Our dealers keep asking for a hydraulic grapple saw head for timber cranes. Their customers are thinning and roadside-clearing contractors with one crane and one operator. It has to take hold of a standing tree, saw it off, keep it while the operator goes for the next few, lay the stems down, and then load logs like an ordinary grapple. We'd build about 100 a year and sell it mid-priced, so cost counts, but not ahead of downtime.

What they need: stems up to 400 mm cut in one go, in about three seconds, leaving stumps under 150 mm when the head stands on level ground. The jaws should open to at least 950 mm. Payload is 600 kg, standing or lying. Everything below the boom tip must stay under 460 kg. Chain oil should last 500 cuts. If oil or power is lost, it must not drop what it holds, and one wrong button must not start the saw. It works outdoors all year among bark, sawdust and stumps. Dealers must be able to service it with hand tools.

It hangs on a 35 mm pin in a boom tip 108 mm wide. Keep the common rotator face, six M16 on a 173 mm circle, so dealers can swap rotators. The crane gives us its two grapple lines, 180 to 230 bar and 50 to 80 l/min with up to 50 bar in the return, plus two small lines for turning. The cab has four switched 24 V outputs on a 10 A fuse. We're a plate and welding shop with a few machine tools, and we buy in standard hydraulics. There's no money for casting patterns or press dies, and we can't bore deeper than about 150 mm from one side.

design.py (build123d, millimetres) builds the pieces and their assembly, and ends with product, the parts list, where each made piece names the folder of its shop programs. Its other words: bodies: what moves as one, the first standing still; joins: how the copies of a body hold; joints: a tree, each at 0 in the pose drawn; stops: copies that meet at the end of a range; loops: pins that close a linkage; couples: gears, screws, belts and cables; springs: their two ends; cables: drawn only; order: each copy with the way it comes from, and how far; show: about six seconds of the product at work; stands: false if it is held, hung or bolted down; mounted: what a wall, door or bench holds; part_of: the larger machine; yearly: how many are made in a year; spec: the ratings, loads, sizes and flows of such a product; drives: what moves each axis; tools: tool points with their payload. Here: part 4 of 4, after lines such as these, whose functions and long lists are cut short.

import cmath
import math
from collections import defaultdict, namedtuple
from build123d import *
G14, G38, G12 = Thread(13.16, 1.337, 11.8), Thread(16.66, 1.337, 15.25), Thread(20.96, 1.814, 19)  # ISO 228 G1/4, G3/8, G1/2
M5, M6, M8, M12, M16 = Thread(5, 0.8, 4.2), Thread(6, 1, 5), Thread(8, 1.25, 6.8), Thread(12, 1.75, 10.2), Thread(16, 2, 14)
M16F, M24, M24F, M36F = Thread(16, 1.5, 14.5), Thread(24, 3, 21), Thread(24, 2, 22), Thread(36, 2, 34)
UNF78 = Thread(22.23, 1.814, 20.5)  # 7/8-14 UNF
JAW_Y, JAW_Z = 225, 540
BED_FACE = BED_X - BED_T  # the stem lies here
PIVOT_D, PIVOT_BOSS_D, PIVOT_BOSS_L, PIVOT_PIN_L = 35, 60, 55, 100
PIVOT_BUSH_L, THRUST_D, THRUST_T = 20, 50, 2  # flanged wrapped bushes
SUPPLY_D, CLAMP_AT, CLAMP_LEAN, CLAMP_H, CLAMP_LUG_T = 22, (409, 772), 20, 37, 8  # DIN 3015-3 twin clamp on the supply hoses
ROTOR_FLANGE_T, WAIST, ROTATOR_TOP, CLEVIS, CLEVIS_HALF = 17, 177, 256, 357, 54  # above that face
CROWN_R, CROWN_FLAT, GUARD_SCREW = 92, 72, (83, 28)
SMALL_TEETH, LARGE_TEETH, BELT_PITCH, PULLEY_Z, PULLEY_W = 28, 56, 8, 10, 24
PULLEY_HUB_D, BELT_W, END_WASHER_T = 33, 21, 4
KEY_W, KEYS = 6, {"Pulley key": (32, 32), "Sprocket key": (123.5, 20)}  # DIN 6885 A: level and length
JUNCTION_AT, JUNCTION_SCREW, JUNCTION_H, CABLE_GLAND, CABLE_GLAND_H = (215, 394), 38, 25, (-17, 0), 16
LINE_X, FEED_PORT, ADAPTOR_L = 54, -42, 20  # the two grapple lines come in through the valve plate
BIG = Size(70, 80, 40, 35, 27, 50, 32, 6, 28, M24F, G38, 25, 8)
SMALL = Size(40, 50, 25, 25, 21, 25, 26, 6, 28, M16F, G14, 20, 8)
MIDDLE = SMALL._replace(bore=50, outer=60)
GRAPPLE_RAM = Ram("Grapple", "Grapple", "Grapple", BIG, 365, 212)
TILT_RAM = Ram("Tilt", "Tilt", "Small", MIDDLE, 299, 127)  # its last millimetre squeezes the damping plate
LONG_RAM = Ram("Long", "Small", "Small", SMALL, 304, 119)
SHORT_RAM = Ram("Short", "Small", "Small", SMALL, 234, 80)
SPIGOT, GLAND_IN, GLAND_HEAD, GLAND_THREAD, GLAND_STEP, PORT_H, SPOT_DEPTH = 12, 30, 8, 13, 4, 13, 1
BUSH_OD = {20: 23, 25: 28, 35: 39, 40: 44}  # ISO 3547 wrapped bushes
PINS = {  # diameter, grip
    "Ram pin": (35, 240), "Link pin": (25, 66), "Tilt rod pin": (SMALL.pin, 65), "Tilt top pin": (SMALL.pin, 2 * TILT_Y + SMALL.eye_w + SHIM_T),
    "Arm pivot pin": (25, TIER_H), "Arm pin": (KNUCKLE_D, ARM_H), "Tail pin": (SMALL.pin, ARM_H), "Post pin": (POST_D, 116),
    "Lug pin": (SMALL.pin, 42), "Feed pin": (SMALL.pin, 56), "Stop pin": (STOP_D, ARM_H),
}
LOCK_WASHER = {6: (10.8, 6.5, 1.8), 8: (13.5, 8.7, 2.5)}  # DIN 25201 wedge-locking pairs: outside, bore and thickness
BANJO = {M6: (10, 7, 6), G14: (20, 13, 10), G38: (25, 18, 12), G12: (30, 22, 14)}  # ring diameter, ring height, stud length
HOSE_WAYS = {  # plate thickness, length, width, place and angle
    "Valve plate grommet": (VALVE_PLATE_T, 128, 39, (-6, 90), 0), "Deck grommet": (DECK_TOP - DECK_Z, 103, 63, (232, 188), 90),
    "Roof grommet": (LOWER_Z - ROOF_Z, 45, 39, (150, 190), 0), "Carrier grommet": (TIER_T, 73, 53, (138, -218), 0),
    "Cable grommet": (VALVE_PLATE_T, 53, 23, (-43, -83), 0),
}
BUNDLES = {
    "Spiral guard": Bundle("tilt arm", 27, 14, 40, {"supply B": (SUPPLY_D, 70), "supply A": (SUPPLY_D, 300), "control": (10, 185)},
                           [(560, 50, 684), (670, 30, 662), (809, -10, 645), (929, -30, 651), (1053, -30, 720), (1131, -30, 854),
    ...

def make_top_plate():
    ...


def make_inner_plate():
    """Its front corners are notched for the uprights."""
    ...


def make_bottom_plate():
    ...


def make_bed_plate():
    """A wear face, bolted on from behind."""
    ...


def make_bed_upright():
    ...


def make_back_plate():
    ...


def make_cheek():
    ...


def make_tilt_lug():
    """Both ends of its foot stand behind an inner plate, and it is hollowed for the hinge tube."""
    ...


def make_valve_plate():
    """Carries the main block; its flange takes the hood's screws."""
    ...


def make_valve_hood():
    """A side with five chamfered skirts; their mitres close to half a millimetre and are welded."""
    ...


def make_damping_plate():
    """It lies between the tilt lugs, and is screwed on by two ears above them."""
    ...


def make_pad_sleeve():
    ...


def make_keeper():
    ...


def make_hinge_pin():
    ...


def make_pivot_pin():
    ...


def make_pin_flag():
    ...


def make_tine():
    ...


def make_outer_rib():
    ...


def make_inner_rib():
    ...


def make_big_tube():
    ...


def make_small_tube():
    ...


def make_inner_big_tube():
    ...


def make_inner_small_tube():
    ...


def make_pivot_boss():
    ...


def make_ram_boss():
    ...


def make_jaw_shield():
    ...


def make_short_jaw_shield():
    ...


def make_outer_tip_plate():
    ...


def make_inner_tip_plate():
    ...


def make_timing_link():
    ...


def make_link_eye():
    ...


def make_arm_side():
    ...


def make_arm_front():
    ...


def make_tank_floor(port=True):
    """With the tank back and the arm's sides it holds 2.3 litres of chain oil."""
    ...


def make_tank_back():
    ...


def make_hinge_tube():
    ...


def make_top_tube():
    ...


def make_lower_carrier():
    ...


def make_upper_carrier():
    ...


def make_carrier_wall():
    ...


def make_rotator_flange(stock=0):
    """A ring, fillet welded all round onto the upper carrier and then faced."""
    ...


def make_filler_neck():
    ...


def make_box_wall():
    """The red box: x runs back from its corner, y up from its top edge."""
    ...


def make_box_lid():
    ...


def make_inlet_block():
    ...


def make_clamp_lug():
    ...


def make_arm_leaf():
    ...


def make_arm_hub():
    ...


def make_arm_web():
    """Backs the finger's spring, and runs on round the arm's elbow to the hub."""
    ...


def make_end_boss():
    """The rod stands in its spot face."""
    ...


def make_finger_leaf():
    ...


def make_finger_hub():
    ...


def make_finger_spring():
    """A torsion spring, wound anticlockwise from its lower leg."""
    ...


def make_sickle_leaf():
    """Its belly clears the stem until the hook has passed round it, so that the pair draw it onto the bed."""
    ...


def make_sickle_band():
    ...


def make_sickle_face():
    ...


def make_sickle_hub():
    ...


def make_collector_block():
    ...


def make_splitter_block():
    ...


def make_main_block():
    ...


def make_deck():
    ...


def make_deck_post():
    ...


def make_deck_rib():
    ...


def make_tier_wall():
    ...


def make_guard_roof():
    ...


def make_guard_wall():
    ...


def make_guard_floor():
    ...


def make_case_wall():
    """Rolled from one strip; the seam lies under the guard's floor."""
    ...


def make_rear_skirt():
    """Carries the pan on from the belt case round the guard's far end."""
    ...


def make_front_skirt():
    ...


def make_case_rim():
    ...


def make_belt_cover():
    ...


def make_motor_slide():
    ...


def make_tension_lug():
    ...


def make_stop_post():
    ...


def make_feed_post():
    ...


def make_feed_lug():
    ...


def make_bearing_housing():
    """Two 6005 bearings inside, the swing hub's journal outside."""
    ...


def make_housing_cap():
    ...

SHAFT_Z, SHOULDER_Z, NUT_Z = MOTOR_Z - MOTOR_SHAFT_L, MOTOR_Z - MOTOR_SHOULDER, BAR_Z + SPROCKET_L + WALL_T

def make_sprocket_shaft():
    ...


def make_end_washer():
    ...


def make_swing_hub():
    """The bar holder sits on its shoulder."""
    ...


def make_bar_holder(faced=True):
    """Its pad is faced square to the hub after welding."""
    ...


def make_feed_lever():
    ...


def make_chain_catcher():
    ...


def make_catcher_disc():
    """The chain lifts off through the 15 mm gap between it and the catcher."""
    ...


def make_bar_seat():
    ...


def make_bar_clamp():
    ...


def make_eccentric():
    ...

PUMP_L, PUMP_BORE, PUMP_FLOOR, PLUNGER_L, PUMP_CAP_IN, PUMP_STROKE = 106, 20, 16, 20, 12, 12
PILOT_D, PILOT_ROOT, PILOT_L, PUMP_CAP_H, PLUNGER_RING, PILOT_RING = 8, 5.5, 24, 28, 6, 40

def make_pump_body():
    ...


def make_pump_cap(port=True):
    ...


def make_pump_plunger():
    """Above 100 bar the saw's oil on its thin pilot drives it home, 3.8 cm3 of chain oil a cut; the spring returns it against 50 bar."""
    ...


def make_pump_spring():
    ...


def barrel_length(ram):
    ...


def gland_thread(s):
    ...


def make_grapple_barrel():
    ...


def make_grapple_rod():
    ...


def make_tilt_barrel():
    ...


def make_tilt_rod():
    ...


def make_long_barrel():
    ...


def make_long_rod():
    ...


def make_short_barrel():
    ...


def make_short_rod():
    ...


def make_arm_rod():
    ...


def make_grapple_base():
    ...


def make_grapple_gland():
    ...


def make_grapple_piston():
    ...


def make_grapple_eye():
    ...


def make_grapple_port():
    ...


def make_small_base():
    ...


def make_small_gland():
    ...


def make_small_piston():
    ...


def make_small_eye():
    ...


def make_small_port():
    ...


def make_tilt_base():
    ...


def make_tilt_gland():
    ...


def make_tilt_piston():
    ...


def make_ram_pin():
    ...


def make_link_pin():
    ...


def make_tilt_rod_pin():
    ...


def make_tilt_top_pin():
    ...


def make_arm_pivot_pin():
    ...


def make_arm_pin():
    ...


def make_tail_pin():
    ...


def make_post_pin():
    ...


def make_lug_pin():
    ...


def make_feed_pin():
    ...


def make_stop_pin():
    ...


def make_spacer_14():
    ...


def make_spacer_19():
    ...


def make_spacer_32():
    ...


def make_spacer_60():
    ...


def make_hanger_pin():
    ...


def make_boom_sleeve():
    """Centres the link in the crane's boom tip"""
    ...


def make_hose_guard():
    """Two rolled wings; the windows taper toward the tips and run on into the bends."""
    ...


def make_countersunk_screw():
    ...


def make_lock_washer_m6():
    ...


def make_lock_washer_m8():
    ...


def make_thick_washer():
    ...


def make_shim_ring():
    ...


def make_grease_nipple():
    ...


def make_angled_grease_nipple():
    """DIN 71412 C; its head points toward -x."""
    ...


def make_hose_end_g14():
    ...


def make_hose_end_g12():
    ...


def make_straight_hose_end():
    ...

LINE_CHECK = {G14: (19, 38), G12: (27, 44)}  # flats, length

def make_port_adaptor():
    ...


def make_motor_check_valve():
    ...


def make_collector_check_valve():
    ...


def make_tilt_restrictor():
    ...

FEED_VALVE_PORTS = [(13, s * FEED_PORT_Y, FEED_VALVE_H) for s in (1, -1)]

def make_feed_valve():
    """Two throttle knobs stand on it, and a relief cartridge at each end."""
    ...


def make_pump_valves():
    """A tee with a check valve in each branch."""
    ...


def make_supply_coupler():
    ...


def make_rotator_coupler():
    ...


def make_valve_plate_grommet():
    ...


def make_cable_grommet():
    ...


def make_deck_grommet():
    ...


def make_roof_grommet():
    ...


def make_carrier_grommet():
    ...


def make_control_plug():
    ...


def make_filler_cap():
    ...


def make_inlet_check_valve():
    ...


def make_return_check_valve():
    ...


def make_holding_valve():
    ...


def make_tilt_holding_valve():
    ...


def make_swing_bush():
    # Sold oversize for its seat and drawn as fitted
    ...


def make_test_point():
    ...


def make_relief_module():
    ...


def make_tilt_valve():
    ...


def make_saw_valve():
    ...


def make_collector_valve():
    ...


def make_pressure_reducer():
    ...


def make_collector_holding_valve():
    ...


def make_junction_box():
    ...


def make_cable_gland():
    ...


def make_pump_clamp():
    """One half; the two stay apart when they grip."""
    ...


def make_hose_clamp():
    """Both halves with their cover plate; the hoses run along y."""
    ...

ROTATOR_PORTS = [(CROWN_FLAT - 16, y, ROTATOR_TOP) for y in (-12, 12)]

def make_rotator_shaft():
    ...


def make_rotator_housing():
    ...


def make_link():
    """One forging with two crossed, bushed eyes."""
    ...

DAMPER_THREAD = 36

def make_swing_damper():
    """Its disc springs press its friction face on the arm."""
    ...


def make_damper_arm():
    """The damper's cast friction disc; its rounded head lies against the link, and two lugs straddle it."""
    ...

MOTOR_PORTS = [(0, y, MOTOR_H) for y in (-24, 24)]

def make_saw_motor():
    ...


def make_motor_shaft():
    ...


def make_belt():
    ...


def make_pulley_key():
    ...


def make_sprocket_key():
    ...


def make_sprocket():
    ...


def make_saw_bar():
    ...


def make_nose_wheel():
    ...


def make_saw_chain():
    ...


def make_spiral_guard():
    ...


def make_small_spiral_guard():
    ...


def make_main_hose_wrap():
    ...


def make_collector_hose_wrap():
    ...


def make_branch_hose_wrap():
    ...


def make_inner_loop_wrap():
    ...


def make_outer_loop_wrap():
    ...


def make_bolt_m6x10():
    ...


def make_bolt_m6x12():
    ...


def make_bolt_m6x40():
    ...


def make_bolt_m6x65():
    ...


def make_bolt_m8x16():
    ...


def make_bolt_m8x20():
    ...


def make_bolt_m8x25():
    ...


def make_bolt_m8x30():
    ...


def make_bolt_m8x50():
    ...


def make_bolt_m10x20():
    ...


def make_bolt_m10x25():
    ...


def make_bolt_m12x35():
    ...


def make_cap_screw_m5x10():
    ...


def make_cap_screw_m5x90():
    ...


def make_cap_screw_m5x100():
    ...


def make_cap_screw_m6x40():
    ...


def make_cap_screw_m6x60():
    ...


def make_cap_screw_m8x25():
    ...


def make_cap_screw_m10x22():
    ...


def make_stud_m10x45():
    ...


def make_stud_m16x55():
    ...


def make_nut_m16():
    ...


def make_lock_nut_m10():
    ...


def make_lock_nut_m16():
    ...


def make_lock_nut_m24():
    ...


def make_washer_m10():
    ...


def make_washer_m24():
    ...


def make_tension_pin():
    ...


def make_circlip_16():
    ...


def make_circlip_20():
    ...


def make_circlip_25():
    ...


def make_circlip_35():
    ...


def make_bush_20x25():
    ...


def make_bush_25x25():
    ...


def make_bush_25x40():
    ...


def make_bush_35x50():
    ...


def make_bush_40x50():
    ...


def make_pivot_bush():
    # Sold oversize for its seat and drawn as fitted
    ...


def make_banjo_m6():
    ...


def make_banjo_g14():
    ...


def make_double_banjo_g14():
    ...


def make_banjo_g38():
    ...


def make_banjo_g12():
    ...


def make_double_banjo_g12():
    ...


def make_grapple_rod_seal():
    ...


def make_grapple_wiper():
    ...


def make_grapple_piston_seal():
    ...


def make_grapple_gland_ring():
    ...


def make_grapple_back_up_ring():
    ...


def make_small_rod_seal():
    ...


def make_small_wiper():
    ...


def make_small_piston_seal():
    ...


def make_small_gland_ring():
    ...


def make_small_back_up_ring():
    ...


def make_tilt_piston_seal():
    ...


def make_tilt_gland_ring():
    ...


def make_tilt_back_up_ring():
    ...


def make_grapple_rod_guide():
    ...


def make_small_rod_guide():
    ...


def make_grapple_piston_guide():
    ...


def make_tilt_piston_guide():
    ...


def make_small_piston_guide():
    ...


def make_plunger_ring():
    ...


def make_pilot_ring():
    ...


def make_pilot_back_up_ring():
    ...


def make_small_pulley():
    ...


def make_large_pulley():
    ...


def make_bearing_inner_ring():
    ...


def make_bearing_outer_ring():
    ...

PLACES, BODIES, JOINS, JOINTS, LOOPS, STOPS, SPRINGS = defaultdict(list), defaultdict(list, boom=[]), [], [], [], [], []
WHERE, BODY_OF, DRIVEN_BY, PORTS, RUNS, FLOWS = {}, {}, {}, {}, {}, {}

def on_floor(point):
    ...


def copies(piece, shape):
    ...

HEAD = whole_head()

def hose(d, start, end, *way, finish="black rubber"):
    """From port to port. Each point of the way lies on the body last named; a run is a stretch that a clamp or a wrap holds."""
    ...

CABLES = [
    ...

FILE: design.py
    hose(13, "collector B branch", "near splitter B in branch", (276, -143, 831), (332, -130, 841), (393, -78, 841), (425, -30, 817), "down B",
         (347, -8, 537), (330, -20, 517), "frame", (250, -131, 393), (217, -143, 389)),
    # Bar feed and chain oil
    hose(10, "motor A", "feed valve A branch", (215, -25, 171), (223, 30, 128), (197, 82, 100)),
    hose(10, "motor B", "feed valve B", (173, 16, 203), (184, 26, 156), (180, 39, 101)),
    hose(10, "feed valve base", "feed base", (79, 115, 62), (19, 102, 65)),
    hose(10, "feed valve rod", "feed rod", (67, 78, 63), (39, 25, 80), (15, -30, 54)),
    hose(10, "feed valve A", "pump pilot", (163, 166, 83), (153, 237, 72), (125, 293, 68)),
    hose(6, "pump delivery", "bar oil", (12, 126, 76), (27, 40, 84), (35, -68, 88), "saw bar", (78, -212, 93), (70, -215, 91)),
    hose(10, "tank", "pump suction", (278, 28, 678), (320, 18, 576), (308, 70, 519), "frame", (261, 180, 374), (252, 190, 367), (208, 190, 275),
         (150, 185, 175), (93, 153, 140)),
    # Control cable and solenoid leads
    hose(10, "junction supply", "control", (257, 160, 401), (225, 129, 417), (185, 147, 427), (152, 229, 423), "tilt arm", (192, 348, 428),
         "main control back", (442, 68, 882), (428, 35, 836), (436, 39, 761), (471, 37, 694)),
    hose(6, "junction yellow", "tilt valve coil B", (252, 220, 391), (340, 193, 391)),
    hose(6, "junction brown", "tilt valve coil A", (296, 223, 381), (340, 170, 447), (345, 239, 600), (348, 171, 644)),
    hose(6, "junction purple", "saw valve coil A", (248, 242, 412), (277, 277, 476), (265, 285, 580), (281, 242, 652)),
    hose(6, "junction green", "collector coil", (266, 159, 390), (265, 103, 398), "tilt arm", (311, 30, 503), (352, -29, 601), (403, -59, 738),
         (374, -63, 855), (300, -119, 940)),
    # Rotator
    hose(15, "rotator A", "turn A", (270, 32, 1250), (350, 25, 1268), (486, 18, 1274)),
    hose(15, "rotator B", "turn B", (251, 58, 1272), (286, 49, 1340), (344, 24, 1380), (431, 20, 1347), (520, 20, 1303)),
]

# ---------------------------------------------------------------- parts list

# The 42CrMo4 bar is bought quenched and tempered. Threads without a lock nut take thread locker, which also seals the pistons on their rods.
S355, WEAR, ALLOY, C45 = "structural steel S355", "wear steel 450 HB", "alloy steel 42CrMo4", "steel C45"
RED, BLACK, GREY, ZINC, STEEL = "#d21a1e paint", "#16181b paint", "#4a4c54 paint", "zinc steel", "steel"


def made(material, finish, *names):
    return {name: {"folder": name.lower().replace(" ", "_"), "material": material, "finish": finish} for name in names}


def unit(name, material, finish, grams=None):
    return {"bought": name, "material": material, "finish": finish, **({"grams": grams} if grams else {})}


def male(thread, z0, z1):
    return [{"male": True, "d": thread.d, "pitch": thread.pitch, "from": [0, 0, z0], "to": [0, 0, z1]}]


def female(thread, z0, z1):
    return [{**male(thread, z0, z1)[0], "male": False}]


def ports(thread, mouths, depth):
    return [{**female(thread, 0, 0)[0], "from": [x, y, z], "to": [x, y, z - depth]} for x, y, z in mouths]


ROTATOR_NAME = "hydraulic vane rotator motor 4.5 t, 1200 N m at 200 bar, flange 173"
MOTOR_NAME = ("hydraulic gear motor for saws, 22 cm3, 250 bar, flange ISO 3019-2 80 A2, shaft E20, with belt-drive bearing and "
              "anti-cavitation valve, drained internally behind a high-pressure shaft seal")
DAMPER_NAME = "disc-spring friction swing damper with forked arm, for a 35 mm link pin"
BAR_NAME = "harvester saw bar with nose sprocket, 0.404 inch, 2.0 mm gauge, hardened"
PIECES = {
    **made(S355, RED, "Bottom plate", "Top plate", "Inner plate", "Bed plate", "Back plate", "Cheek", "Tilt lug", "Valve plate", "Valve hood",
           "Keeper", "Pin flag", "Arm side", "Arm front", "Tank floor", "Tank back", "Hinge tube", "Top tube", "Lower carrier", "Upper carrier",
           "Carrier wall", "Rotator flange", "Filler neck", "Inlet block", "Clamp lug", "Box wall", "Box lid", "Deck", "Deck post", "Deck rib", "Tier wall",
           "Guard roof", "Guard wall", "Guard floor", "Case wall", "Case rim", "Belt cover", "Tension lug", "Feed post", "Feed lug", "Stop post",
           "Bed upright", "Rear skirt", "Front skirt"),
    **made(WEAR, BLACK, "Tine", "Outer tip plate", "Inner tip plate"),
    **made(S355, BLACK, "Outer rib", "Inner rib", "Big tube", "Small tube", "Inner big tube", "Inner small tube", "Pivot boss", "Ram boss",
           "Timing link", "Link eye", "Arm leaf", "Arm hub", "Arm web", "Finger leaf", "Finger hub", "Sickle leaf", "Sickle band", "Sickle hub",
           "Sickle face", "End boss", "Jaw shield", "Short jaw shield",
           "Motor slide", "Swing hub", "Bar holder", "Feed lever", "Chain catcher", "Catcher disc", "Housing cap",
           "Grapple barrel", "Tilt barrel", "Long barrel", "Short barrel", "Grapple base", "Tilt base", "Small base",
           "Grapple eye", "Small eye", "Grapple port", "Small port"),
    **made(S355, "blackened steel", "Spacer 14", "Spacer 19", "Spacer 32", "Spacer 60", "Bar seat", "Boom sleeve", "Pad sleeve", "End washer"),
    **made(S355, "chrome", "Grapple rod", "Tilt rod", "Long rod", "Short rod", "Arm rod"),
    **made("cast iron", "blackened steel", "Grapple gland", "Tilt gland", "Small gland", "Grapple piston", "Tilt piston", "Small piston"),
    **made(S355, GREY, "Hose guard"),
    **made(S355, ZINC, "Main block", "Collector block", "Pump body", "Pump cap"),
    **made(S355, "#22386b paint", "Splitter block"),
    **made(ALLOY, ZINC, *PINS, "Hinge pin", "Hanger pin"),
    **made(ALLOY, STEEL, "Pivot pin"),
    **made(ALLOY, "blackened steel", "Sprocket shaft", "Bearing housing", "Eccentric", "Bar clamp"),
    **made("phosphor bronze", "bronze", "Pump plunger"),
    **made("spring steel", "blackened steel", "Finger spring", "Pump spring"),
    **made("rubber NR", "black rubber", "Damping plate"),
    "Bolt M6x10": {"bought": "ISO4017 M6x10"},
    "Bolt M6x12": {"bought": "ISO4017 M6x12"},
    "Bolt M6x40": {"bought": "ISO4017 M6x40"},
    "Bolt M6x65": {"bought": "ISO4017 M6x65"},
    "Bolt M8x16": {"bought": "ISO4017 M8x16"},
    "Bolt M8x20": {"bought": "ISO4017 M8x20"},
    "Bolt M8x25": {"bought": "ISO4017 M8x25"},
    "Bolt M8x30": {"bought": "ISO4017 M8x30"},
    "Bolt M8x50": {"bought": "ISO4017 M8x50"},
    "Bolt M10x20": {"bought": "ISO4017 M10x20"},
    "Bolt M10x25": {"bought": "ISO4017 M10x25"},
    "Bolt M12x35": {"bought": "ISO4017 M12x35"},
    "Cap screw M5x10": {"bought": "ISO4762 M5x10"},
    "Cap screw M5x90": {"bought": "ISO4762 M5x90"},
    "Cap screw M6x40": {"bought": "ISO4762 M6x40"},
    "Cap screw M5x100": {"bought": "ISO4762 M5x100"},
    "Cap screw M6x60": {"bought": "ISO4762 M6x60"},
    "Cap screw M8x25": {"bought": "ISO4762 M8x25"},
    "Cap screw M10x22": {"bought": "ISO4762 M10x22"},
    "Stud M10x45": {"bought": "ROD M10x45"},
    "Stud M16x55": {"bought": "ROD M16x55"},
    "Nut M16": {"bought": "ISO4032 M16"},
    "Lock nut M10": {"bought": "ISO7040 M10"},
    "Lock nut M16": {"bought": "ISO7040 M16"},
    "Lock nut M24": {"bought": "ISO7040 M24"},
    "Washer M10": {"bought": "ISO7089 M10"},
    "Washer M24": {"bought": "ISO7089 M24"},
    "Tension pin": {"bought": "ISO2338 6x12"},
    "Circlip 16": {**unit("retaining clip DIN 471 16", "spring steel", "blackened steel"), "flexible": True},
    "Circlip 20": {**unit("retaining clip DIN 471 20", "spring steel", "blackened steel"), "flexible": True},
    "Circlip 25": {**unit("retaining clip DIN 471 25", "spring steel", "blackened steel"), "flexible": True},
    "Circlip 35": {**unit("retaining clip DIN 471 35", "spring steel", "blackened steel"), "flexible": True},
    **{f"Bush {d}x{length}": unit(f"wrapped bronze bush with graphite pockets {d} x {BUSH_OD[d]} x {length}", "phosphor bronze", "bronze")
       for d, length in ((20, 25), (25, 25), (25, 40), (35, 50), (40, 50))},
    "Pivot bush": unit(f"flanged wrapped bronze bush {PIVOT_D} x {BUSH_OD[PIVOT_D]} x {PIVOT_BUSH_L}", "phosphor bronze", "bronze"),
    "Banjo M6": unit("banjo hose fitting M6", STEEL, ZINC),
    "Banjo G14": unit("banjo hose fitting G1/4", STEEL, ZINC),
    "Double banjo G14": unit("double banjo hose fitting G1/4", STEEL, ZINC),
    "Banjo G38": unit("banjo hose fitting G3/8", STEEL, ZINC),
    "Banjo G12": unit("banjo hose fitting G1/2", STEEL, ZINC),
    "Double banjo G12": unit("double banjo hose fitting G1/2", STEEL, ZINC),
    "Hose end G14": unit("banjo hose fitting G1/4 with ferrule", STEEL, ZINC),
    "Hose end G12": unit("banjo hose fitting G1/2 with ferrule", STEEL, ZINC),
    "Straight hose end": unit("straight hose fitting G1/4 with ferrule", STEEL, ZINC),
    "Port adaptor": unit("extension adaptor G1/2, male to female", STEEL, ZINC),
    "Countersunk screw": {"bought": "ISO10642 M6x20"},
    "Bearing inner ring": {"bought": "BEARING 6005"},  # 6005-2RS C3
    "Bearing outer ring": {"bought": "BEARING 6005"},
    "Plunger ring": {"bought": "ORING 16x2.5", "material": "rubber NBR"},
    "Pilot ring": {"bought": "ORING 5.5x1.5", "material": "rubber NBR"},
    "Pilot back-up ring": unit(f"split PTFE back-up ring for an {PILOT_D} mm bore", "PTFE", "white plastic"),
    "Grapple gland ring": {"bought": "ORING 66x2.5", "material": "rubber NBR"},
    "Tilt gland ring": {"bought": "ORING 46x2.5", "material": "rubber NBR"},
    "Tilt piston seal": unit(f"polyurethane piston seal {MIDDLE.bore} mm", "TPU", "blue rubber"),
    "Small gland ring": {"bought": "ORING 36x2.5", "material": "rubber NBR"},
    **{f"{kind} {part}": unit(f"polyurethane {part} {d} mm", "TPU", "blue rubber")
       for kind, s in (("Grapple", BIG), ("Small", SMALL)) for part, d in (("rod seal", s.rod), ("wiper", s.rod), ("piston seal", s.bore))},
    **{f"{kind} back-up ring": unit(f"PTFE back-up ring for a {s.bore} mm bore", "PTFE", "white plastic")
       for kind, s in (("Grapple", BIG), ("Tilt", MIDDLE), ("Small", SMALL))},
    **{f"{kind} rod guide": {**unit(f"split fabric guide ring for a {s.rod} mm rod", "phenolic laminate", "brown plastic"), "flexible": True}
       for kind, s in (("Grapple", BIG), ("Small", SMALL))},
    **{f"{kind} piston guide": {**unit(f"split fabric guide ring for a {s.bore} mm bore", "phenolic laminate", "brown plastic"), "flexible": True}
       for kind, s in (("Grapple", BIG), ("Tilt", MIDDLE), ("Small", SMALL))},
    "Swing bush": unit("flanged bronze bush with grease hole and grooves 75 x 80 x 45", "phosphor bronze", "bronze"),
    **{name: unit(f"parallel key DIN 6885 A 6 x 6 x {length}", C45, STEEL) for name, (_, length) in KEYS.items()},
    **{f"Lock washer M{d}": unit(f"wedge-locking washer pair DIN 25201 M{d}", STEEL, ZINC) for d in LOCK_WASHER},
    "Thick washer": unit("washer DIN 7349 M8", STEEL, ZINC),
    "Shim ring": unit("support washer DIN 988 S 25 x 35 x 2", "spring steel", "blackened steel"),
    "Grease nipple": unit("grease nipple DIN 71412 M6", STEEL, ZINC),
    "Angled grease nipple": unit("grease nipple DIN 71412 C M6, 90 degrees", STEEL, ZINC),
    "Filler cap": unit("vented filler plug M36 x 2", "aluminium", "aluminium"),
    "Rotator housing": unit(ROTATOR_NAME, STEEL, GREY, 21000),
    "Rotator shaft": unit(ROTATOR_NAME, STEEL, GREY, 10000),
    "Link": unit("forged rotator link 4.5 t, crossed bushed eyes for 35 mm pins", STEEL, GREY),
    "Swing damper": unit(DAMPER_NAME, STEEL, BLACK, 2400),
    "Damper arm": unit(DAMPER_NAME, STEEL, BLACK),
    "Saw motor": unit(MOTOR_NAME, "aluminium", BLACK, 3600),
    "Motor shaft": unit(MOTOR_NAME, STEEL, STEEL, 700),
    "Small pulley": unit(f"toothed pulley 8M, {SMALL_TEETH} teeth", STEEL, STEEL),
    "Large pulley": unit(f"toothed pulley 8M, {LARGE_TEETH} teeth", STEEL, STEEL),
    "Belt": unit(f"toothed belt 920-8M-{BELT_W}, polyurethane with carbon cord", "TPU", "black rubber"),
    "Sprocket": unit("saw sprocket 0.404 inch, 12 teeth, hardened", STEEL, STEEL),
    "Saw bar": unit(BAR_NAME, STEEL, "#b8963c paint"),
    "Nose wheel": unit(BAR_NAME, STEEL, STEEL),
    "Saw chain": unit("saw chain 0.404 inch, 2.0 mm gauge", STEEL, STEEL, 480),
    "Holding valve": unit("load-holding valve G3/8, banjo mounted, 350 bar", STEEL, ZINC, 750),
    "Tilt holding valve": unit("vented counterbalance valve G1/4, banjo mounted, set to 230 bar, pilot ratio 4:1", STEEL, ZINC, 600),
    "Inlet check valve": unit("check valve cartridge VC10-2, free from side to nose, 80 l/min, 350 bar", STEEL, ZINC),
    "Return check valve": unit("check valve cartridge VC10-2, free from nose to side, 80 l/min, 350 bar", STEEL, ZINC),
    "Motor check valve": unit("line check valve G1/2, free from stud to port, 80 l/min", STEEL, ZINC),
    "Collector check valve": unit("line check valve G1/4, free from port to stud", STEEL, ZINC),
    "Tilt restrictor": unit("banjo hose fitting G3/8 with a 1.2 mm orifice", STEEL, ZINC),
    "Test point": unit("pressure test point M8", STEEL, ZINC),
    "Relief module": unit("double pressure-limiting sandwich valve ISO 4401-03", STEEL, "blackened steel", 1300),
    "Tilt valve": unit("4/3 solenoid valve ISO 4401-03, closed centre, 80 l/min, 24 V 30 W", STEEL, GREY, 2000),
    "Saw valve": unit("4/2 solenoid valve ISO 4401-03 with a check valve in P, 80 l/min, 24 V 30 W", STEEL, GREY, 1500),
    "Collector valve": unit("4/2 solenoid valve ISO 4401-02, 25 l/min, 24 V 20 W", STEEL, GREY, 700),
    "Pressure reducer": unit("pressure-reducing sandwich valve ISO 4401-02, set to 100 bar", STEEL, ZINC, 500),
    "Collector holding valve": unit("pilot-operated check sandwich valve with shock relief ISO 4401-02, set to 130 bar", STEEL, ZINC, 500),
    "Junction box": unit("junction box IP67 with four lead glands, 5 poles, 24 V", "PA6", "grey plastic", 120),
    "Pump valves": unit("tee G1/4 with suction and delivery check valves", STEEL, ZINC),
    "Cable gland": unit("cable gland M16 x 1.5 with strain relief", "brass C360", "chrome"),
    "Feed valve": unit("saw feed valve G1/4: two meter-in throttles with free return, and cross-line reliefs set to 8 bar out and 50 bar back", STEEL, ZINC, 950),
    "Pump clamp": unit("pipe clamp half DIN 3015-1, group 5, 35 mm", "PA6", "black plastic"),
    "Hose clamp": unit(f"twin hose clamp DIN 3015-3 with cover plate, {SUPPLY_D} mm", "PA6", "black plastic"),
    **{name: unit(f"oval rubber edge grommet {length} x {width}", "rubber NBR", "black rubber") for name, (_, length, width, *_) in HOSE_WAYS.items()},
    "Supply coupler": unit("hose plug, quick coupler ISO 7241-A 1/2 inch", STEEL, ZINC),
    "Rotator coupler": unit("hose plug, quick coupler ISO 7241-A 1/4 inch", STEEL, ZINC),
    "Control plug": unit("keyed cable plug IP67, 5 poles, 24 V 10 A", "PA6", "black plastic"),
    **{name: {**unit(f"spiral hose wrap {2 * bundle.r} mm", "HDPE", "#33363c plastic"), "flexible": True} for name, bundle in BUNDLES.items()},
}
THREADS = {
    "Grease nipple": male(M6, 0, -5), "Angled grease nipple": male(M6, 0, -5), "Filler cap": male(M36F, 0, -16), "Test point": male(M8, 0, -8),
    "Holding valve": male(G38, 0, -12), "Tilt holding valve": male(G14, 0, -10), "Tilt restrictor": male(G38, 0, -12),
    "Pump valves": male(G14, 0, -10), "Feed valve": ports(G14, FEED_VALVE_PORTS, 11),
    "Inlet check valve": male(UNF78, 0, -12), "Return check valve": male(UNF78, 0, -12),
    **{name: male(thread, 0, -BANJO[thread][2]) + ports(thread, [(0, 0, LINE_CHECK[thread][1])], BANJO[thread][2] + 1)
       for name, thread in (("Motor check valve", G12), ("Collector check valve", G14))},
    "Straight hose end": male(G14, 0, -10), "Port adaptor": male(G12, 0, -14) + ports(G12, [(0, 0, ADAPTOR_L)], 15),
    "Cable gland": male(M16F, 0, -8), "Junction box": ports(M16F, [(*CABLE_GLAND, JUNCTION_H)], 9),
    "Swing damper": female(M24, 0, DAMPER_THREAD), "Saw motor": ports(G12, MOTOR_PORTS, 15), "Motor shaft": female(M6, SHAFT_Z, SHAFT_Z + 17),
    "Rotator housing": ports(G14, ROTATOR_PORTS, 11) + ports(M8, [(i * GUARD_SCREW[0], k * GUARD_SCREW[1], WAIST) for i in (-1, 1) for k in (-1, 1)], 15),
    "Pump body": female(M24F, PUMP_L, PUMP_L - 12), "Pump cap": male(M24F, -3.2, -PUMP_CAP_IN),
    **{f"{style} {size}": male(thread, 0, -BANJO[thread][2]) for style in ("Banjo", "Double banjo", "Hose end")
       for size, thread in (("M6", M6), ("G14", G14), ("G38", G38), ("G12", G12))},
}
for cylinder_type in (GRAPPLE_RAM, TILT_RAM, LONG_RAM, SHORT_RAM):
    sizes = cylinder_type.size
    THREADS[f"{cylinder_type.name} barrel"] = female(gland_thread(sizes), barrel_length(cylinder_type), barrel_length(cylinder_type) - GLAND_THREAD + 1)
    THREADS[f"{cylinder_type.family} gland"] = male(gland_thread(sizes), -3, -GLAND_THREAD)
    THREADS[f"{cylinder_type.name} rod"] = male(sizes.stub, -4, 2 - sizes.piston)
    THREADS[f"{cylinder_type.family} piston"] = female(sizes.stub, 0, sizes.piston)
THREADS["Arm rod"] = THREADS["Short rod"]


def from_base(joints, body="boom"):
    """The joints in the order of their tree."""
    return [found for joint in joints if joint["on"] == body for found in (joint, *from_base(joints, joint["moves"]))]


def drive(joint, rated, peak, speed):
    return {"joint": joint, "by": DRIVEN_BY[joint], "rated": rated, "peak": peak, "speed": speed}


def ram_drive(name, size, bars, speed, pulls=False):
    """Rated and peak force from the working and the greatest pressure."""
    area = math.pi / 4 * (size.bore ** 2 - pulls * size.rod ** 2)
    return drive(f"{name} stroke", *(round(area * bar / 10, -2) for bar in bars), speed)


def collector(upper, lower):
    return {f"{side} {tier} arm": angle for side in ("near", "far") for tier, angle in (("upper", upper), ("lower", lower))}


if __name__ == "__main__":
    assembly = Compound(children=[
        *copies("Bottom plate", make_bottom_plate()),  # Bottom plate
        *copies("Top plate", make_top_plate()),  # Top plate
        *copies("Inner plate", make_inner_plate()),  # Inner plate
        *copies("Bed plate", make_bed_plate()),  # Bed plate
        *copies("Bed upright", make_bed_upright()),  # Bed upright
        *copies("Back plate", make_back_plate()),  # Back plate
        *copies("Cheek", make_cheek()),  # Cheek
        *copies("Tilt lug", make_tilt_lug()),  # Tilt lug
        *copies("Valve plate", make_valve_plate()),  # Valve plate
        *copies("Valve hood", make_valve_hood()),  # Valve hood
        *copies("Keeper", make_keeper()),  # Keeper
        *copies("Pin flag", make_pin_flag()),  # Pin flag
        *copies("Arm side", make_arm_side()),  # Arm side
        *copies("Arm front", make_arm_front()),  # Arm front
        *copies("Tank floor", make_tank_floor()),  # Tank floor
        *copies("Tank back", make_tank_back()),  # Tank back
        *copies("Hinge tube", make_hinge_tube()),  # Hinge tube
        *copies("Top tube", make_top_tube()),  # Top tube
        *copies("Lower carrier", make_lower_carrier()),  # Lower carrier
        *copies("Upper carrier", make_upper_carrier()),  # Upper carrier
        *copies("Carrier wall", make_carrier_wall()),  # Carrier wall
        *copies("Rotator flange", make_rotator_flange()),  # Rotator flange
        *copies("Filler neck", make_filler_neck()),  # Filler neck
        *copies("Inlet block", make_inlet_block()),  # Inlet block
        *copies("Clamp lug", make_clamp_lug()),  # Clamp lug
        *copies("Box wall", make_box_wall()),  # Box wall
        *copies("Box lid", make_box_lid()),  # Box lid
        *copies("Deck", make_deck()),  # Deck
        *copies("Deck post", make_deck_post()),  # Deck post
        *copies("Deck rib", make_deck_rib()),  # Deck rib
        *copies("Tier wall", make_tier_wall()),  # Tier wall
        *copies("Guard roof", make_guard_roof()),  # Guard roof
        *copies("Guard wall", make_guard_wall()),  # Guard wall
        *copies("Guard floor", make_guard_floor()),  # Guard floor
        *copies("Case wall", make_case_wall()),  # Case wall
        *copies("Rear skirt", make_rear_skirt()),  # Rear skirt
        *copies("Front skirt", make_front_skirt()),  # Front skirt
        *copies("Case rim", make_case_rim()),  # Case rim
        *copies("Belt cover", make_belt_cover()),  # Belt cover
        *copies("Tension lug", make_tension_lug()),  # Tension lug
        *copies("Feed post", make_feed_post()),  # Feed post
        *copies("Feed lug", make_feed_lug()),  # Feed lug
        *copies("Stop post", make_stop_post()),  # Stop post
        *copies("Tine", make_tine()),  # Tine
        *copies("Outer tip plate", make_outer_tip_plate()),  # Outer tip plate
        *copies("Inner tip plate", make_inner_tip_plate()),  # Inner tip plate
        *copies("Outer rib", make_outer_rib()),  # Outer rib
        *copies("Inner rib", make_inner_rib()),  # Inner rib
        *copies("Big tube", make_big_tube()),  # Big tube
        *copies("Small tube", make_small_tube()),  # Small tube
        *copies("Inner big tube", make_inner_big_tube()),  # Inner big tube
        *copies("Inner small tube", make_inner_small_tube()),  # Inner small tube
        *copies("Pivot boss", make_pivot_boss()),  # Pivot boss
        *copies("Ram boss", make_ram_boss()),  # Ram boss
        *copies("Jaw shield", make_jaw_shield()),  # Jaw shield
        *copies("Short jaw shield", make_short_jaw_shield()),  # Short jaw shield
        *copies("Timing link", make_timing_link()),  # Timing link
        *copies("Link eye", make_link_eye()),  # Link eye
        *copies("Arm leaf", make_arm_leaf()),  # Arm leaf
        *copies("Arm hub", make_arm_hub()),  # Arm hub
        *copies("Arm web", make_arm_web()),  # Arm web
        *copies("End boss", make_end_boss()),  # End boss
        *copies("Finger leaf", make_finger_leaf()),  # Finger leaf
        *copies("Finger hub", make_finger_hub()),  # Finger hub
        *copies("Sickle leaf", make_sickle_leaf()),  # Sickle leaf
        *copies("Sickle band", make_sickle_band()),  # Sickle band
        *copies("Sickle face", make_sickle_face()),  # Sickle face
        *copies("Sickle hub", make_sickle_hub()),  # Sickle hub

        *copies("Motor slide", make_motor_slide()),  # Motor slide
        *copies("Swing hub", make_swing_hub()),  # Swing hub
        *copies("Bar holder", make_bar_holder()),  # Bar holder
        *copies("Feed lever", make_feed_lever()),  # Feed lever
        *copies("Chain catcher", make_chain_catcher()),  # Chain catcher
        *copies("Catcher disc", make_catcher_disc()),  # Catcher disc
        *copies("Housing cap", make_housing_cap()),  # Housing cap
        *copies("Grapple barrel", make_grapple_barrel()),  # Grapple barrel
        *copies("Tilt barrel", make_tilt_barrel()),  # Tilt barrel
        *copies("Long barrel", make_long_barrel()),  # Long barrel
        *copies("Short barrel", make_short_barrel()),  # Short barrel
        *copies("Grapple base", make_grapple_base()),  # Grapple base
        *copies("Tilt base", make_tilt_base()),  # Tilt base
        *copies("Small base", make_small_base()),  # Small base
        *copies("Grapple eye", make_grapple_eye()),  # Grapple eye
        *copies("Small eye", make_small_eye()),  # Small eye
        *copies("Grapple port", make_grapple_port()),  # Grapple port
        *copies("Small port", make_small_port()),  # Small port
        *copies("Spacer 14", make_spacer_14()),  # Spacer 14
        *copies("Spacer 19", make_spacer_19()),  # Spacer 19
        *copies("Spacer 32", make_spacer_32()),  # Spacer 32
        *copies("Spacer 60", make_spacer_60()),  # Spacer 60
        *copies("Bar seat", make_bar_seat()),  # Bar seat
        *copies("Boom sleeve", make_boom_sleeve()),  # Boom sleeve
        *copies("Pad sleeve", make_pad_sleeve()),  # Pad sleeve
        *copies("Grapple rod", make_grapple_rod()),  # Grapple rod
        *copies("Tilt rod", make_tilt_rod()),  # Tilt rod
        *copies("Long rod", make_long_rod()),  # Long rod
        *copies("Short rod", make_short_rod()),  # Short rod
        *copies("Arm rod", make_arm_rod()),  # Arm rod
        *copies("Grapple gland", make_grapple_gland()),  # Grapple gland
        *copies("Tilt gland", make_tilt_gland()),  # Tilt gland
        *copies("Small gland", make_small_gland()),  # Small gland
        *copies("Grapple piston", make_grapple_piston()),  # Grapple piston
        *copies("Tilt piston", make_tilt_piston()),  # Tilt piston
        *copies("Small piston", make_small_piston()),  # Small piston
        *copies("Hose guard", make_hose_guard()),  # Hose guard
        *copies("Main block", make_main_block()),  # Main block
        *copies("Collector block", make_collector_block()),  # Collector block
        *copies("Pump body", make_pump_body()),  # Pump body
        *copies("Pump cap", make_pump_cap()),  # Pump cap
        *copies("Splitter block", make_splitter_block()),  # Splitter block
        *copies("Ram pin", make_ram_pin()),  # Ram pin
        *copies("Link pin", make_link_pin()),  # Link pin
        *copies("Tilt rod pin", make_tilt_rod_pin()),  # Tilt rod pin
        *copies("Tilt top pin", make_tilt_top_pin()),  # Tilt top pin
        *copies("Arm pivot pin", make_arm_pivot_pin()),  # Arm pivot pin
        *copies("Arm pin", make_arm_pin()),  # Arm pin
        *copies("Tail pin", make_tail_pin()),  # Tail pin
        *copies("Post pin", make_post_pin()),  # Post pin
        *copies("Lug pin", make_lug_pin()),  # Lug pin
        *copies("Feed pin", make_feed_pin()),  # Feed pin
        *copies("Stop pin", make_stop_pin()),  # Stop pin
        *copies("Hinge pin", make_hinge_pin()),  # Hinge pin
        *copies("Hanger pin", make_hanger_pin()),  # Hanger pin
        *copies("Pivot pin", make_pivot_pin()),  # Pivot pin
        *copies("Sprocket shaft", make_sprocket_shaft()),  # Sprocket shaft
        *copies("End washer", make_end_washer()),  # End washer
        *copies("Bearing housing", make_bearing_housing()),  # Bearing housing
        *copies("Eccentric", make_eccentric()),  # Eccentric
        *copies("Bar clamp", make_bar_clamp()),  # Bar clamp
        *copies("Pump plunger", make_pump_plunger()),  # Pump plunger
        *copies("Finger spring", make_finger_spring()),  # Finger spring
        *copies("Pump spring", make_pump_spring()),  # Pump spring
        *copies("Damping plate", make_damping_plate()),  # Damping plate
        *copies("Bolt M6x10", make_bolt_m6x10()),  # Bolt M6x10
        *copies("Bolt M6x12", make_bolt_m6x12()),  # Bolt M6x12
        *copies("Bolt M6x40", make_bolt_m6x40()),  # Bolt M6x40
        *copies("Bolt M6x65", make_bolt_m6x65()),  # Bolt M6x65
        *copies("Bolt M8x16", make_bolt_m8x16()),  # Bolt M8x16
        *copies("Bolt M8x20", make_bolt_m8x20()),  # Bolt M8x20
        *copies("Bolt M8x25", make_bolt_m8x25()),  # Bolt M8x25
        *copies("Bolt M8x30", make_bolt_m8x30()),  # Bolt M8x30
        *copies("Bolt M8x50", make_bolt_m8x50()),  # Bolt M8x50
        *copies("Bolt M10x20", make_bolt_m10x20()),  # Bolt M10x20
        *copies("Bolt M10x25", make_bolt_m10x25()),  # Bolt M10x25
        *copies("Bolt M12x35", make_bolt_m12x35()),  # Bolt M12x35
        *copies("Cap screw M5x10", make_cap_screw_m5x10()),  # Cap screw M5x10
        *copies("Cap screw M5x90", make_cap_screw_m5x90()),  # Cap screw M5x90
        *copies("Cap screw M5x100", make_cap_screw_m5x100()),  # Cap screw M5x100
        *copies("Cap screw M6x40", make_cap_screw_m6x40()),  # Cap screw M6x40
        *copies("Cap screw M6x60", make_cap_screw_m6x60()),  # Cap screw M6x60
        *copies("Cap screw M8x25", make_cap_screw_m8x25()),  # Cap screw M8x25
        *copies("Cap screw M10x22", make_cap_screw_m10x22()),  # Cap screw M10x22
        *copies("Stud M10x45", make_stud_m10x45()),  # Stud M10x45
        *copies("Stud M16x55", make_stud_m16x55()),  # Stud M16x55
        *copies("Nut M16", make_nut_m16()),  # Nut M16
        *copies("Lock nut M10", make_lock_nut_m10()),  # Lock nut M10
        *copies("Lock nut M16", make_lock_nut_m16()),  # Lock nut M16
        *copies("Lock nut M24", make_lock_nut_m24()),  # Lock nut M24
        *copies("Washer M10", make_washer_m10()),  # Washer M10
        *copies("Washer M24", make_washer_m24()),  # Washer M24
        *copies("Tension pin", make_tension_pin()),  # Tension pin
        *copies("Circlip 16", make_circlip_16()),  # Circlip 16
        *copies("Circlip 20", make_circlip_20()),  # Circlip 20
        *copies("Circlip 25", make_circlip_25()),  # Circlip 25
        *copies("Circlip 35", make_circlip_35()),  # Circlip 35
        *copies("Bush 20x25", make_bush_20x25()),  # Bush 20x25
        *copies("Bush 25x25", make_bush_25x25()),  # Bush 25x25
        *copies("Bush 25x40", make_bush_25x40()),  # Bush 25x40
        *copies("Bush 35x50", make_bush_35x50()),  # Bush 35x50
        *copies("Bush 40x50", make_bush_40x50()),  # Bush 40x50
        *copies("Pivot bush", make_pivot_bush()),  # Pivot bush
        *copies("Banjo M6", make_banjo_m6()),  # Banjo M6
        *copies("Banjo G14", make_banjo_g14()),  # Banjo G14
        *copies("Hose end G14", make_hose_end_g14()),  # Hose end G14
        *copies("Double banjo G14", make_double_banjo_g14()),  # Double banjo G14
        *copies("Banjo G38", make_banjo_g38()),  # Banjo G38
        *copies("Banjo G12", make_banjo_g12()),  # Banjo G12
        *copies("Hose end G12", make_hose_end_g12()),  # Hose end G12
        *copies("Straight hose end", make_straight_hose_end()),  # Straight hose end
        *copies("Port adaptor", make_port_adaptor()),  # Port adaptor
        *copies("Double banjo G12", make_double_banjo_g12()),  # Double banjo G12
        *copies("Countersunk screw", make_countersunk_screw()),  # Countersunk screw
        *copies("Bearing inner ring", make_bearing_inner_ring()),  # Bearing inner ring
        *copies("Bearing outer ring", make_bearing_outer_ring()),  # Bearing outer ring
        *copies("Plunger ring", make_plunger_ring()),  # Plunger ring
        *copies("Pilot ring", make_pilot_ring()),  # Pilot ring
        *copies("Pilot back-up ring", make_pilot_back_up_ring()),  # Pilot back-up ring
        *copies("Grapple gland ring", make_grapple_gland_ring()),  # Grapple gland ring
        *copies("Grapple back-up ring", make_grapple_back_up_ring()),  # Grapple back-up ring
        *copies("Tilt gland ring", make_tilt_gland_ring()),  # Tilt gland ring
        *copies("Tilt back-up ring", make_tilt_back_up_ring()),  # Tilt back-up ring
        *copies("Tilt piston seal", make_tilt_piston_seal()),  # Tilt piston seal
        *copies("Small gland ring", make_small_gland_ring()),  # Small gland ring
        *copies("Small back-up ring", make_small_back_up_ring()),  # Small back-up ring
        *copies("Grapple rod seal", make_grapple_rod_seal()),  # Grapple rod seal
        *copies("Grapple wiper", make_grapple_wiper()),  # Grapple wiper
        *copies("Grapple piston seal", make_grapple_piston_seal()),  # Grapple piston seal
        *copies("Small rod seal", make_small_rod_seal()),  # Small rod seal
        *copies("Small wiper", make_small_wiper()),  # Small wiper
        *copies("Small piston seal", make_small_piston_seal()),  # Small piston seal
        *copies("Grapple rod guide", make_grapple_rod_guide()),  # Grapple rod guide
        *copies("Small rod guide", make_small_rod_guide()),  # Small rod guide
        *copies("Grapple piston guide", make_grapple_piston_guide()),  # Grapple piston guide
        *copies("Tilt piston guide", make_tilt_piston_guide()),  # Tilt piston guide
        *copies("Small piston guide", make_small_piston_guide()),  # Small piston guide
        *copies("Swing bush", make_swing_bush()),  # Swing bush
        *copies("Pulley key", make_pulley_key()),  # Pulley key
        *copies("Sprocket key", make_sprocket_key()),  # Sprocket key
        *copies("Thick washer", make_thick_washer()),  # Thick washer
        *copies("Lock washer M6", make_lock_washer_m6()),  # Lock washer M6
        *copies("Lock washer M8", make_lock_washer_m8()),  # Lock washer M8
        *copies("Shim ring", make_shim_ring()),  # Shim ring
        *copies("Grease nipple", make_grease_nipple()),  # Grease nipple
        *copies("Angled grease nipple", make_angled_grease_nipple()),  # Angled grease nipple
        *copies("Filler cap", make_filler_cap()),  # Filler cap
        *copies("Rotator housing", make_rotator_housing()),  # Rotator housing
        *copies("Rotator shaft", make_rotator_shaft()),  # Rotator shaft
        *copies("Swing damper", make_swing_damper()),  # Swing damper
        *copies("Damper arm", make_damper_arm()),  # Damper arm
        *copies("Link", make_link()),  # Link
        *copies("Saw motor", make_saw_motor()),  # Saw motor
        *copies("Motor shaft", make_motor_shaft()),  # Motor shaft
        *copies("Small pulley", make_small_pulley()),  # Small pulley
        *copies("Large pulley", make_large_pulley()),  # Large pulley
        *copies("Belt", make_belt()),  # Belt
        *copies("Sprocket", make_sprocket()),  # Sprocket
        *copies("Saw bar", make_saw_bar()),  # Saw bar
        *copies("Nose wheel", make_nose_wheel()),  # Nose wheel
        *copies("Saw chain", make_saw_chain()),  # Saw chain
        *copies("Holding valve", make_holding_valve()),  # Holding valve
        *copies("Tilt holding valve", make_tilt_holding_valve()),  # Tilt holding valve
        *copies("Inlet check valve", make_inlet_check_valve()),  # Inlet check valve
        *copies("Return check valve", make_return_check_valve()),  # Return check valve
        *copies("Motor check valve", make_motor_check_valve()),  # Motor check valve
        *copies("Collector check valve", make_collector_check_valve()),  # Collector check valve
        *copies("Tilt restrictor", make_tilt_restrictor()),  # Tilt restrictor
        *copies("Test point", make_test_point()),  # Test point
        *copies("Relief module", make_relief_module()),  # Relief module
        *copies("Tilt valve", make_tilt_valve()),  # Tilt valve
        *copies("Saw valve", make_saw_valve()),  # Saw valve
        *copies("Collector valve", make_collector_valve()),  # Collector valve
        *copies("Pressure reducer", make_pressure_reducer()),  # Pressure reducer
        *copies("Collector holding valve", make_collector_holding_valve()),  # Collector holding valve
        *copies("Junction box", make_junction_box()),  # Junction box
        *copies("Pump valves", make_pump_valves()),  # Pump valves
        *copies("Feed valve", make_feed_valve()),  # Feed valve
        *copies("Cable gland", make_cable_gland()),  # Cable gland
        *copies("Pump clamp", make_pump_clamp()),  # Pump clamp
        *copies("Hose clamp", make_hose_clamp()),  # Hose clamp
        *copies("Valve plate grommet", make_valve_plate_grommet()),  # Valve plate grommet
        *copies("Cable grommet", make_cable_grommet()),  # Cable grommet
        *copies("Deck grommet", make_deck_grommet()),  # Deck grommet
        *copies("Roof grommet", make_roof_grommet()),  # Roof grommet
        *copies("Carrier grommet", make_carrier_grommet()),  # Carrier grommet
        *copies("Supply coupler", make_supply_coupler()),  # Supply coupler
        *copies("Rotator coupler", make_rotator_coupler()),  # Rotator coupler
        *copies("Control plug", make_control_plug()),  # Control plug
        *copies("Spiral guard", make_spiral_guard()),  # Spiral guard
        *copies("Small spiral guard", make_small_spiral_guard()),  # Small spiral guard
        *copies("Main hose wrap", make_main_hose_wrap()),  # Main hose wrap
        *copies("Collector hose wrap", make_collector_hose_wrap()),  # Collector hose wrap
        *copies("Branch hose wrap", make_branch_hose_wrap()),  # Branch hose wrap
        *copies("Inner loop wrap", make_inner_loop_wrap()),  # Inner loop wrap
        *copies("Outer loop wrap", make_outer_loop_wrap()),  # Outer loop wrap
    ])

product = {
    "name": "Hydraulic grapple saw with tilt and collector",
    "yearly": 100,
    "pieces": {name: {**entry, **({"threads": THREADS[name]} if name in THREADS else {})} for name, entry in PIECES.items()},
    "bodies": BODIES,
    "joins": JOINS,
    "joints": from_base(JOINTS),
    "loops": LOOPS,
    "stops": STOPS,
    "springs": SPRINGS,
    "couples": [{"follows": "sprocket", "drive": "saw motor", "between": ["Small pulley-1", "Large pulley-1"], "belt": "Belt-1"},
                {"follows": "nose wheel", "drive": "sprocket", "between": ["Nose wheel-1", "Sprocket-1"], "belt": "Saw chain-1"}],
    "drives": [
        drive("rotator", 1200, 1380, 120),
        *(ram_drive(f"{side} tilt", MIDDLE, (200, 230), 40, pulls=True) for side in ("near", "far")),  # lift 3,200 N m upright, 5,200 midway
        ram_drive("grapple", BIG, (200, 230), 215),  # on each jaw up to 4,900 N m, 3,900 as drawn, 900 shut on a 60 mm stem
        *(ram_drive(arm, SMALL, (100, 110), 80) for arm in collector(0, 0)),
        drive("feed stroke", 2000, 5000, 60),  # 8 bar on the piston, and 20 to 80 bar of return pressure on the rod's section; two seconds a cut
        drive("saw motor", 45, 70, 21000),  # 130 to 200 bar across it; 7,000 rpm at the sprocket, 29 m/s on the chain
    ],
    "tools": [{"on": "Bed plate-1", "at": on_floor((BED_FACE - 120, 0, JAW_Z)), "payload_kg": 600}],  # estimated: a full grab of green 4 m logs
    # Oil: the crane's grapple lines A and B, 180 to 230 bar and 50 to 80 l/min, return under 50 bar, and its two rotator lines.
    #   jaws       A shuts and B opens them, through the holding valve
    #   bridge     the inlet check valves feed the tilt from either line; the return ones drain tilt and saw
    #   tilt       shut at rest; limited to 150 bar going down and 230 going up. The counterbalance valve on the far cylinder holds both
    #              rod sides and lets a shock off at 230 bar; the orifice meters the oil into the piston sides, three seconds a stroke
    #   saw        fed from line A alone, so it runs only while the jaws are being shut. Its coil sends oil to motor, feed and oil
    #              pump; at rest the oil draws the bar in, the check valve in P keeps it there, and the motor's check valve
    #              keeps the chain from running back; both ports limited to 240 bar. The feed valve keeps the piston side 8 bar
    #              above the rod side, so return pressure adds to the feed and cannot stall it
    #   collector  at rest A shuts both tiers with the jaws, at 100 bar. The pilot check and the check valve in line B keep the
    #              stems held while B opens the jaws. The coil crosses the lines: A then opens the arms while it holds the jaws shut
    # Rail: 24 V from the carrier's battery, fused at 10 A in the cab's control box, through the control plug and a 5 x 1.5 mm2 cable
    # to the junction box. Each coil has a two-core lead from there, and a push button and relay in the control box:
    #   brown   tilt up     30 W, 1.25 A          yellow  tilt down   30 W, 1.25 A
    #   purple  saw         30 W, 1.25 A          green   collector   20 W, 0.85 A          fifth core: common return
    # Through a diode the tilt-down button also feeds the collector's coil, so the upper arms let go as the stems swing out.
    # The carrier's stop button cuts rail and oil: the valves spring back, and the holding valves keep grip and tilt.
    # The head has no encoder, brake, sensor or board.
    "cables": CABLES,  # all but the five leads from the junction box are oil lines
    "order": HEAD.steps,
    "show": [
        {"move": {"jaws": -75, "rotator": 25, **collector(-80, 0)}, "seconds": 0.9},
        {"move": {"jaws": 10, "rotator": 0, **collector(-47, 68)}, "seconds": 0.9},
        {"move": {"bar swing": 85, "saw motor": 3600, "pump stroke": PUMP_STROKE}, "seconds": 1.2, "steady": True},
        {"move": {"bar swing": 0, "pump stroke": 0}, "seconds": 0.6},
        {"move": {"jaws": -45}, "seconds": 0.5},
        {"move": {"jaws": 10}, "seconds": 0.5},
        {"move": collector(-80, 0), "seconds": 0.5},
        {"move": {"tilt": 86, "rotator": -30}, "seconds": 1.3},
        {"move": {"jaws": -75}, "seconds": 0.7},
    ],
    "stands": False,
    "mounted": ["Boom sleeve-1", "Boom sleeve-2"],
    "part_of": "timber crane",
    "spec": {
        "grams": 410000,
        "volts": 24,
        "flows": [flow for pair in FLOWS.values() for flow in pair],
        "mates": [["Rotator flange-1", "PCD 173"]],
    },
}
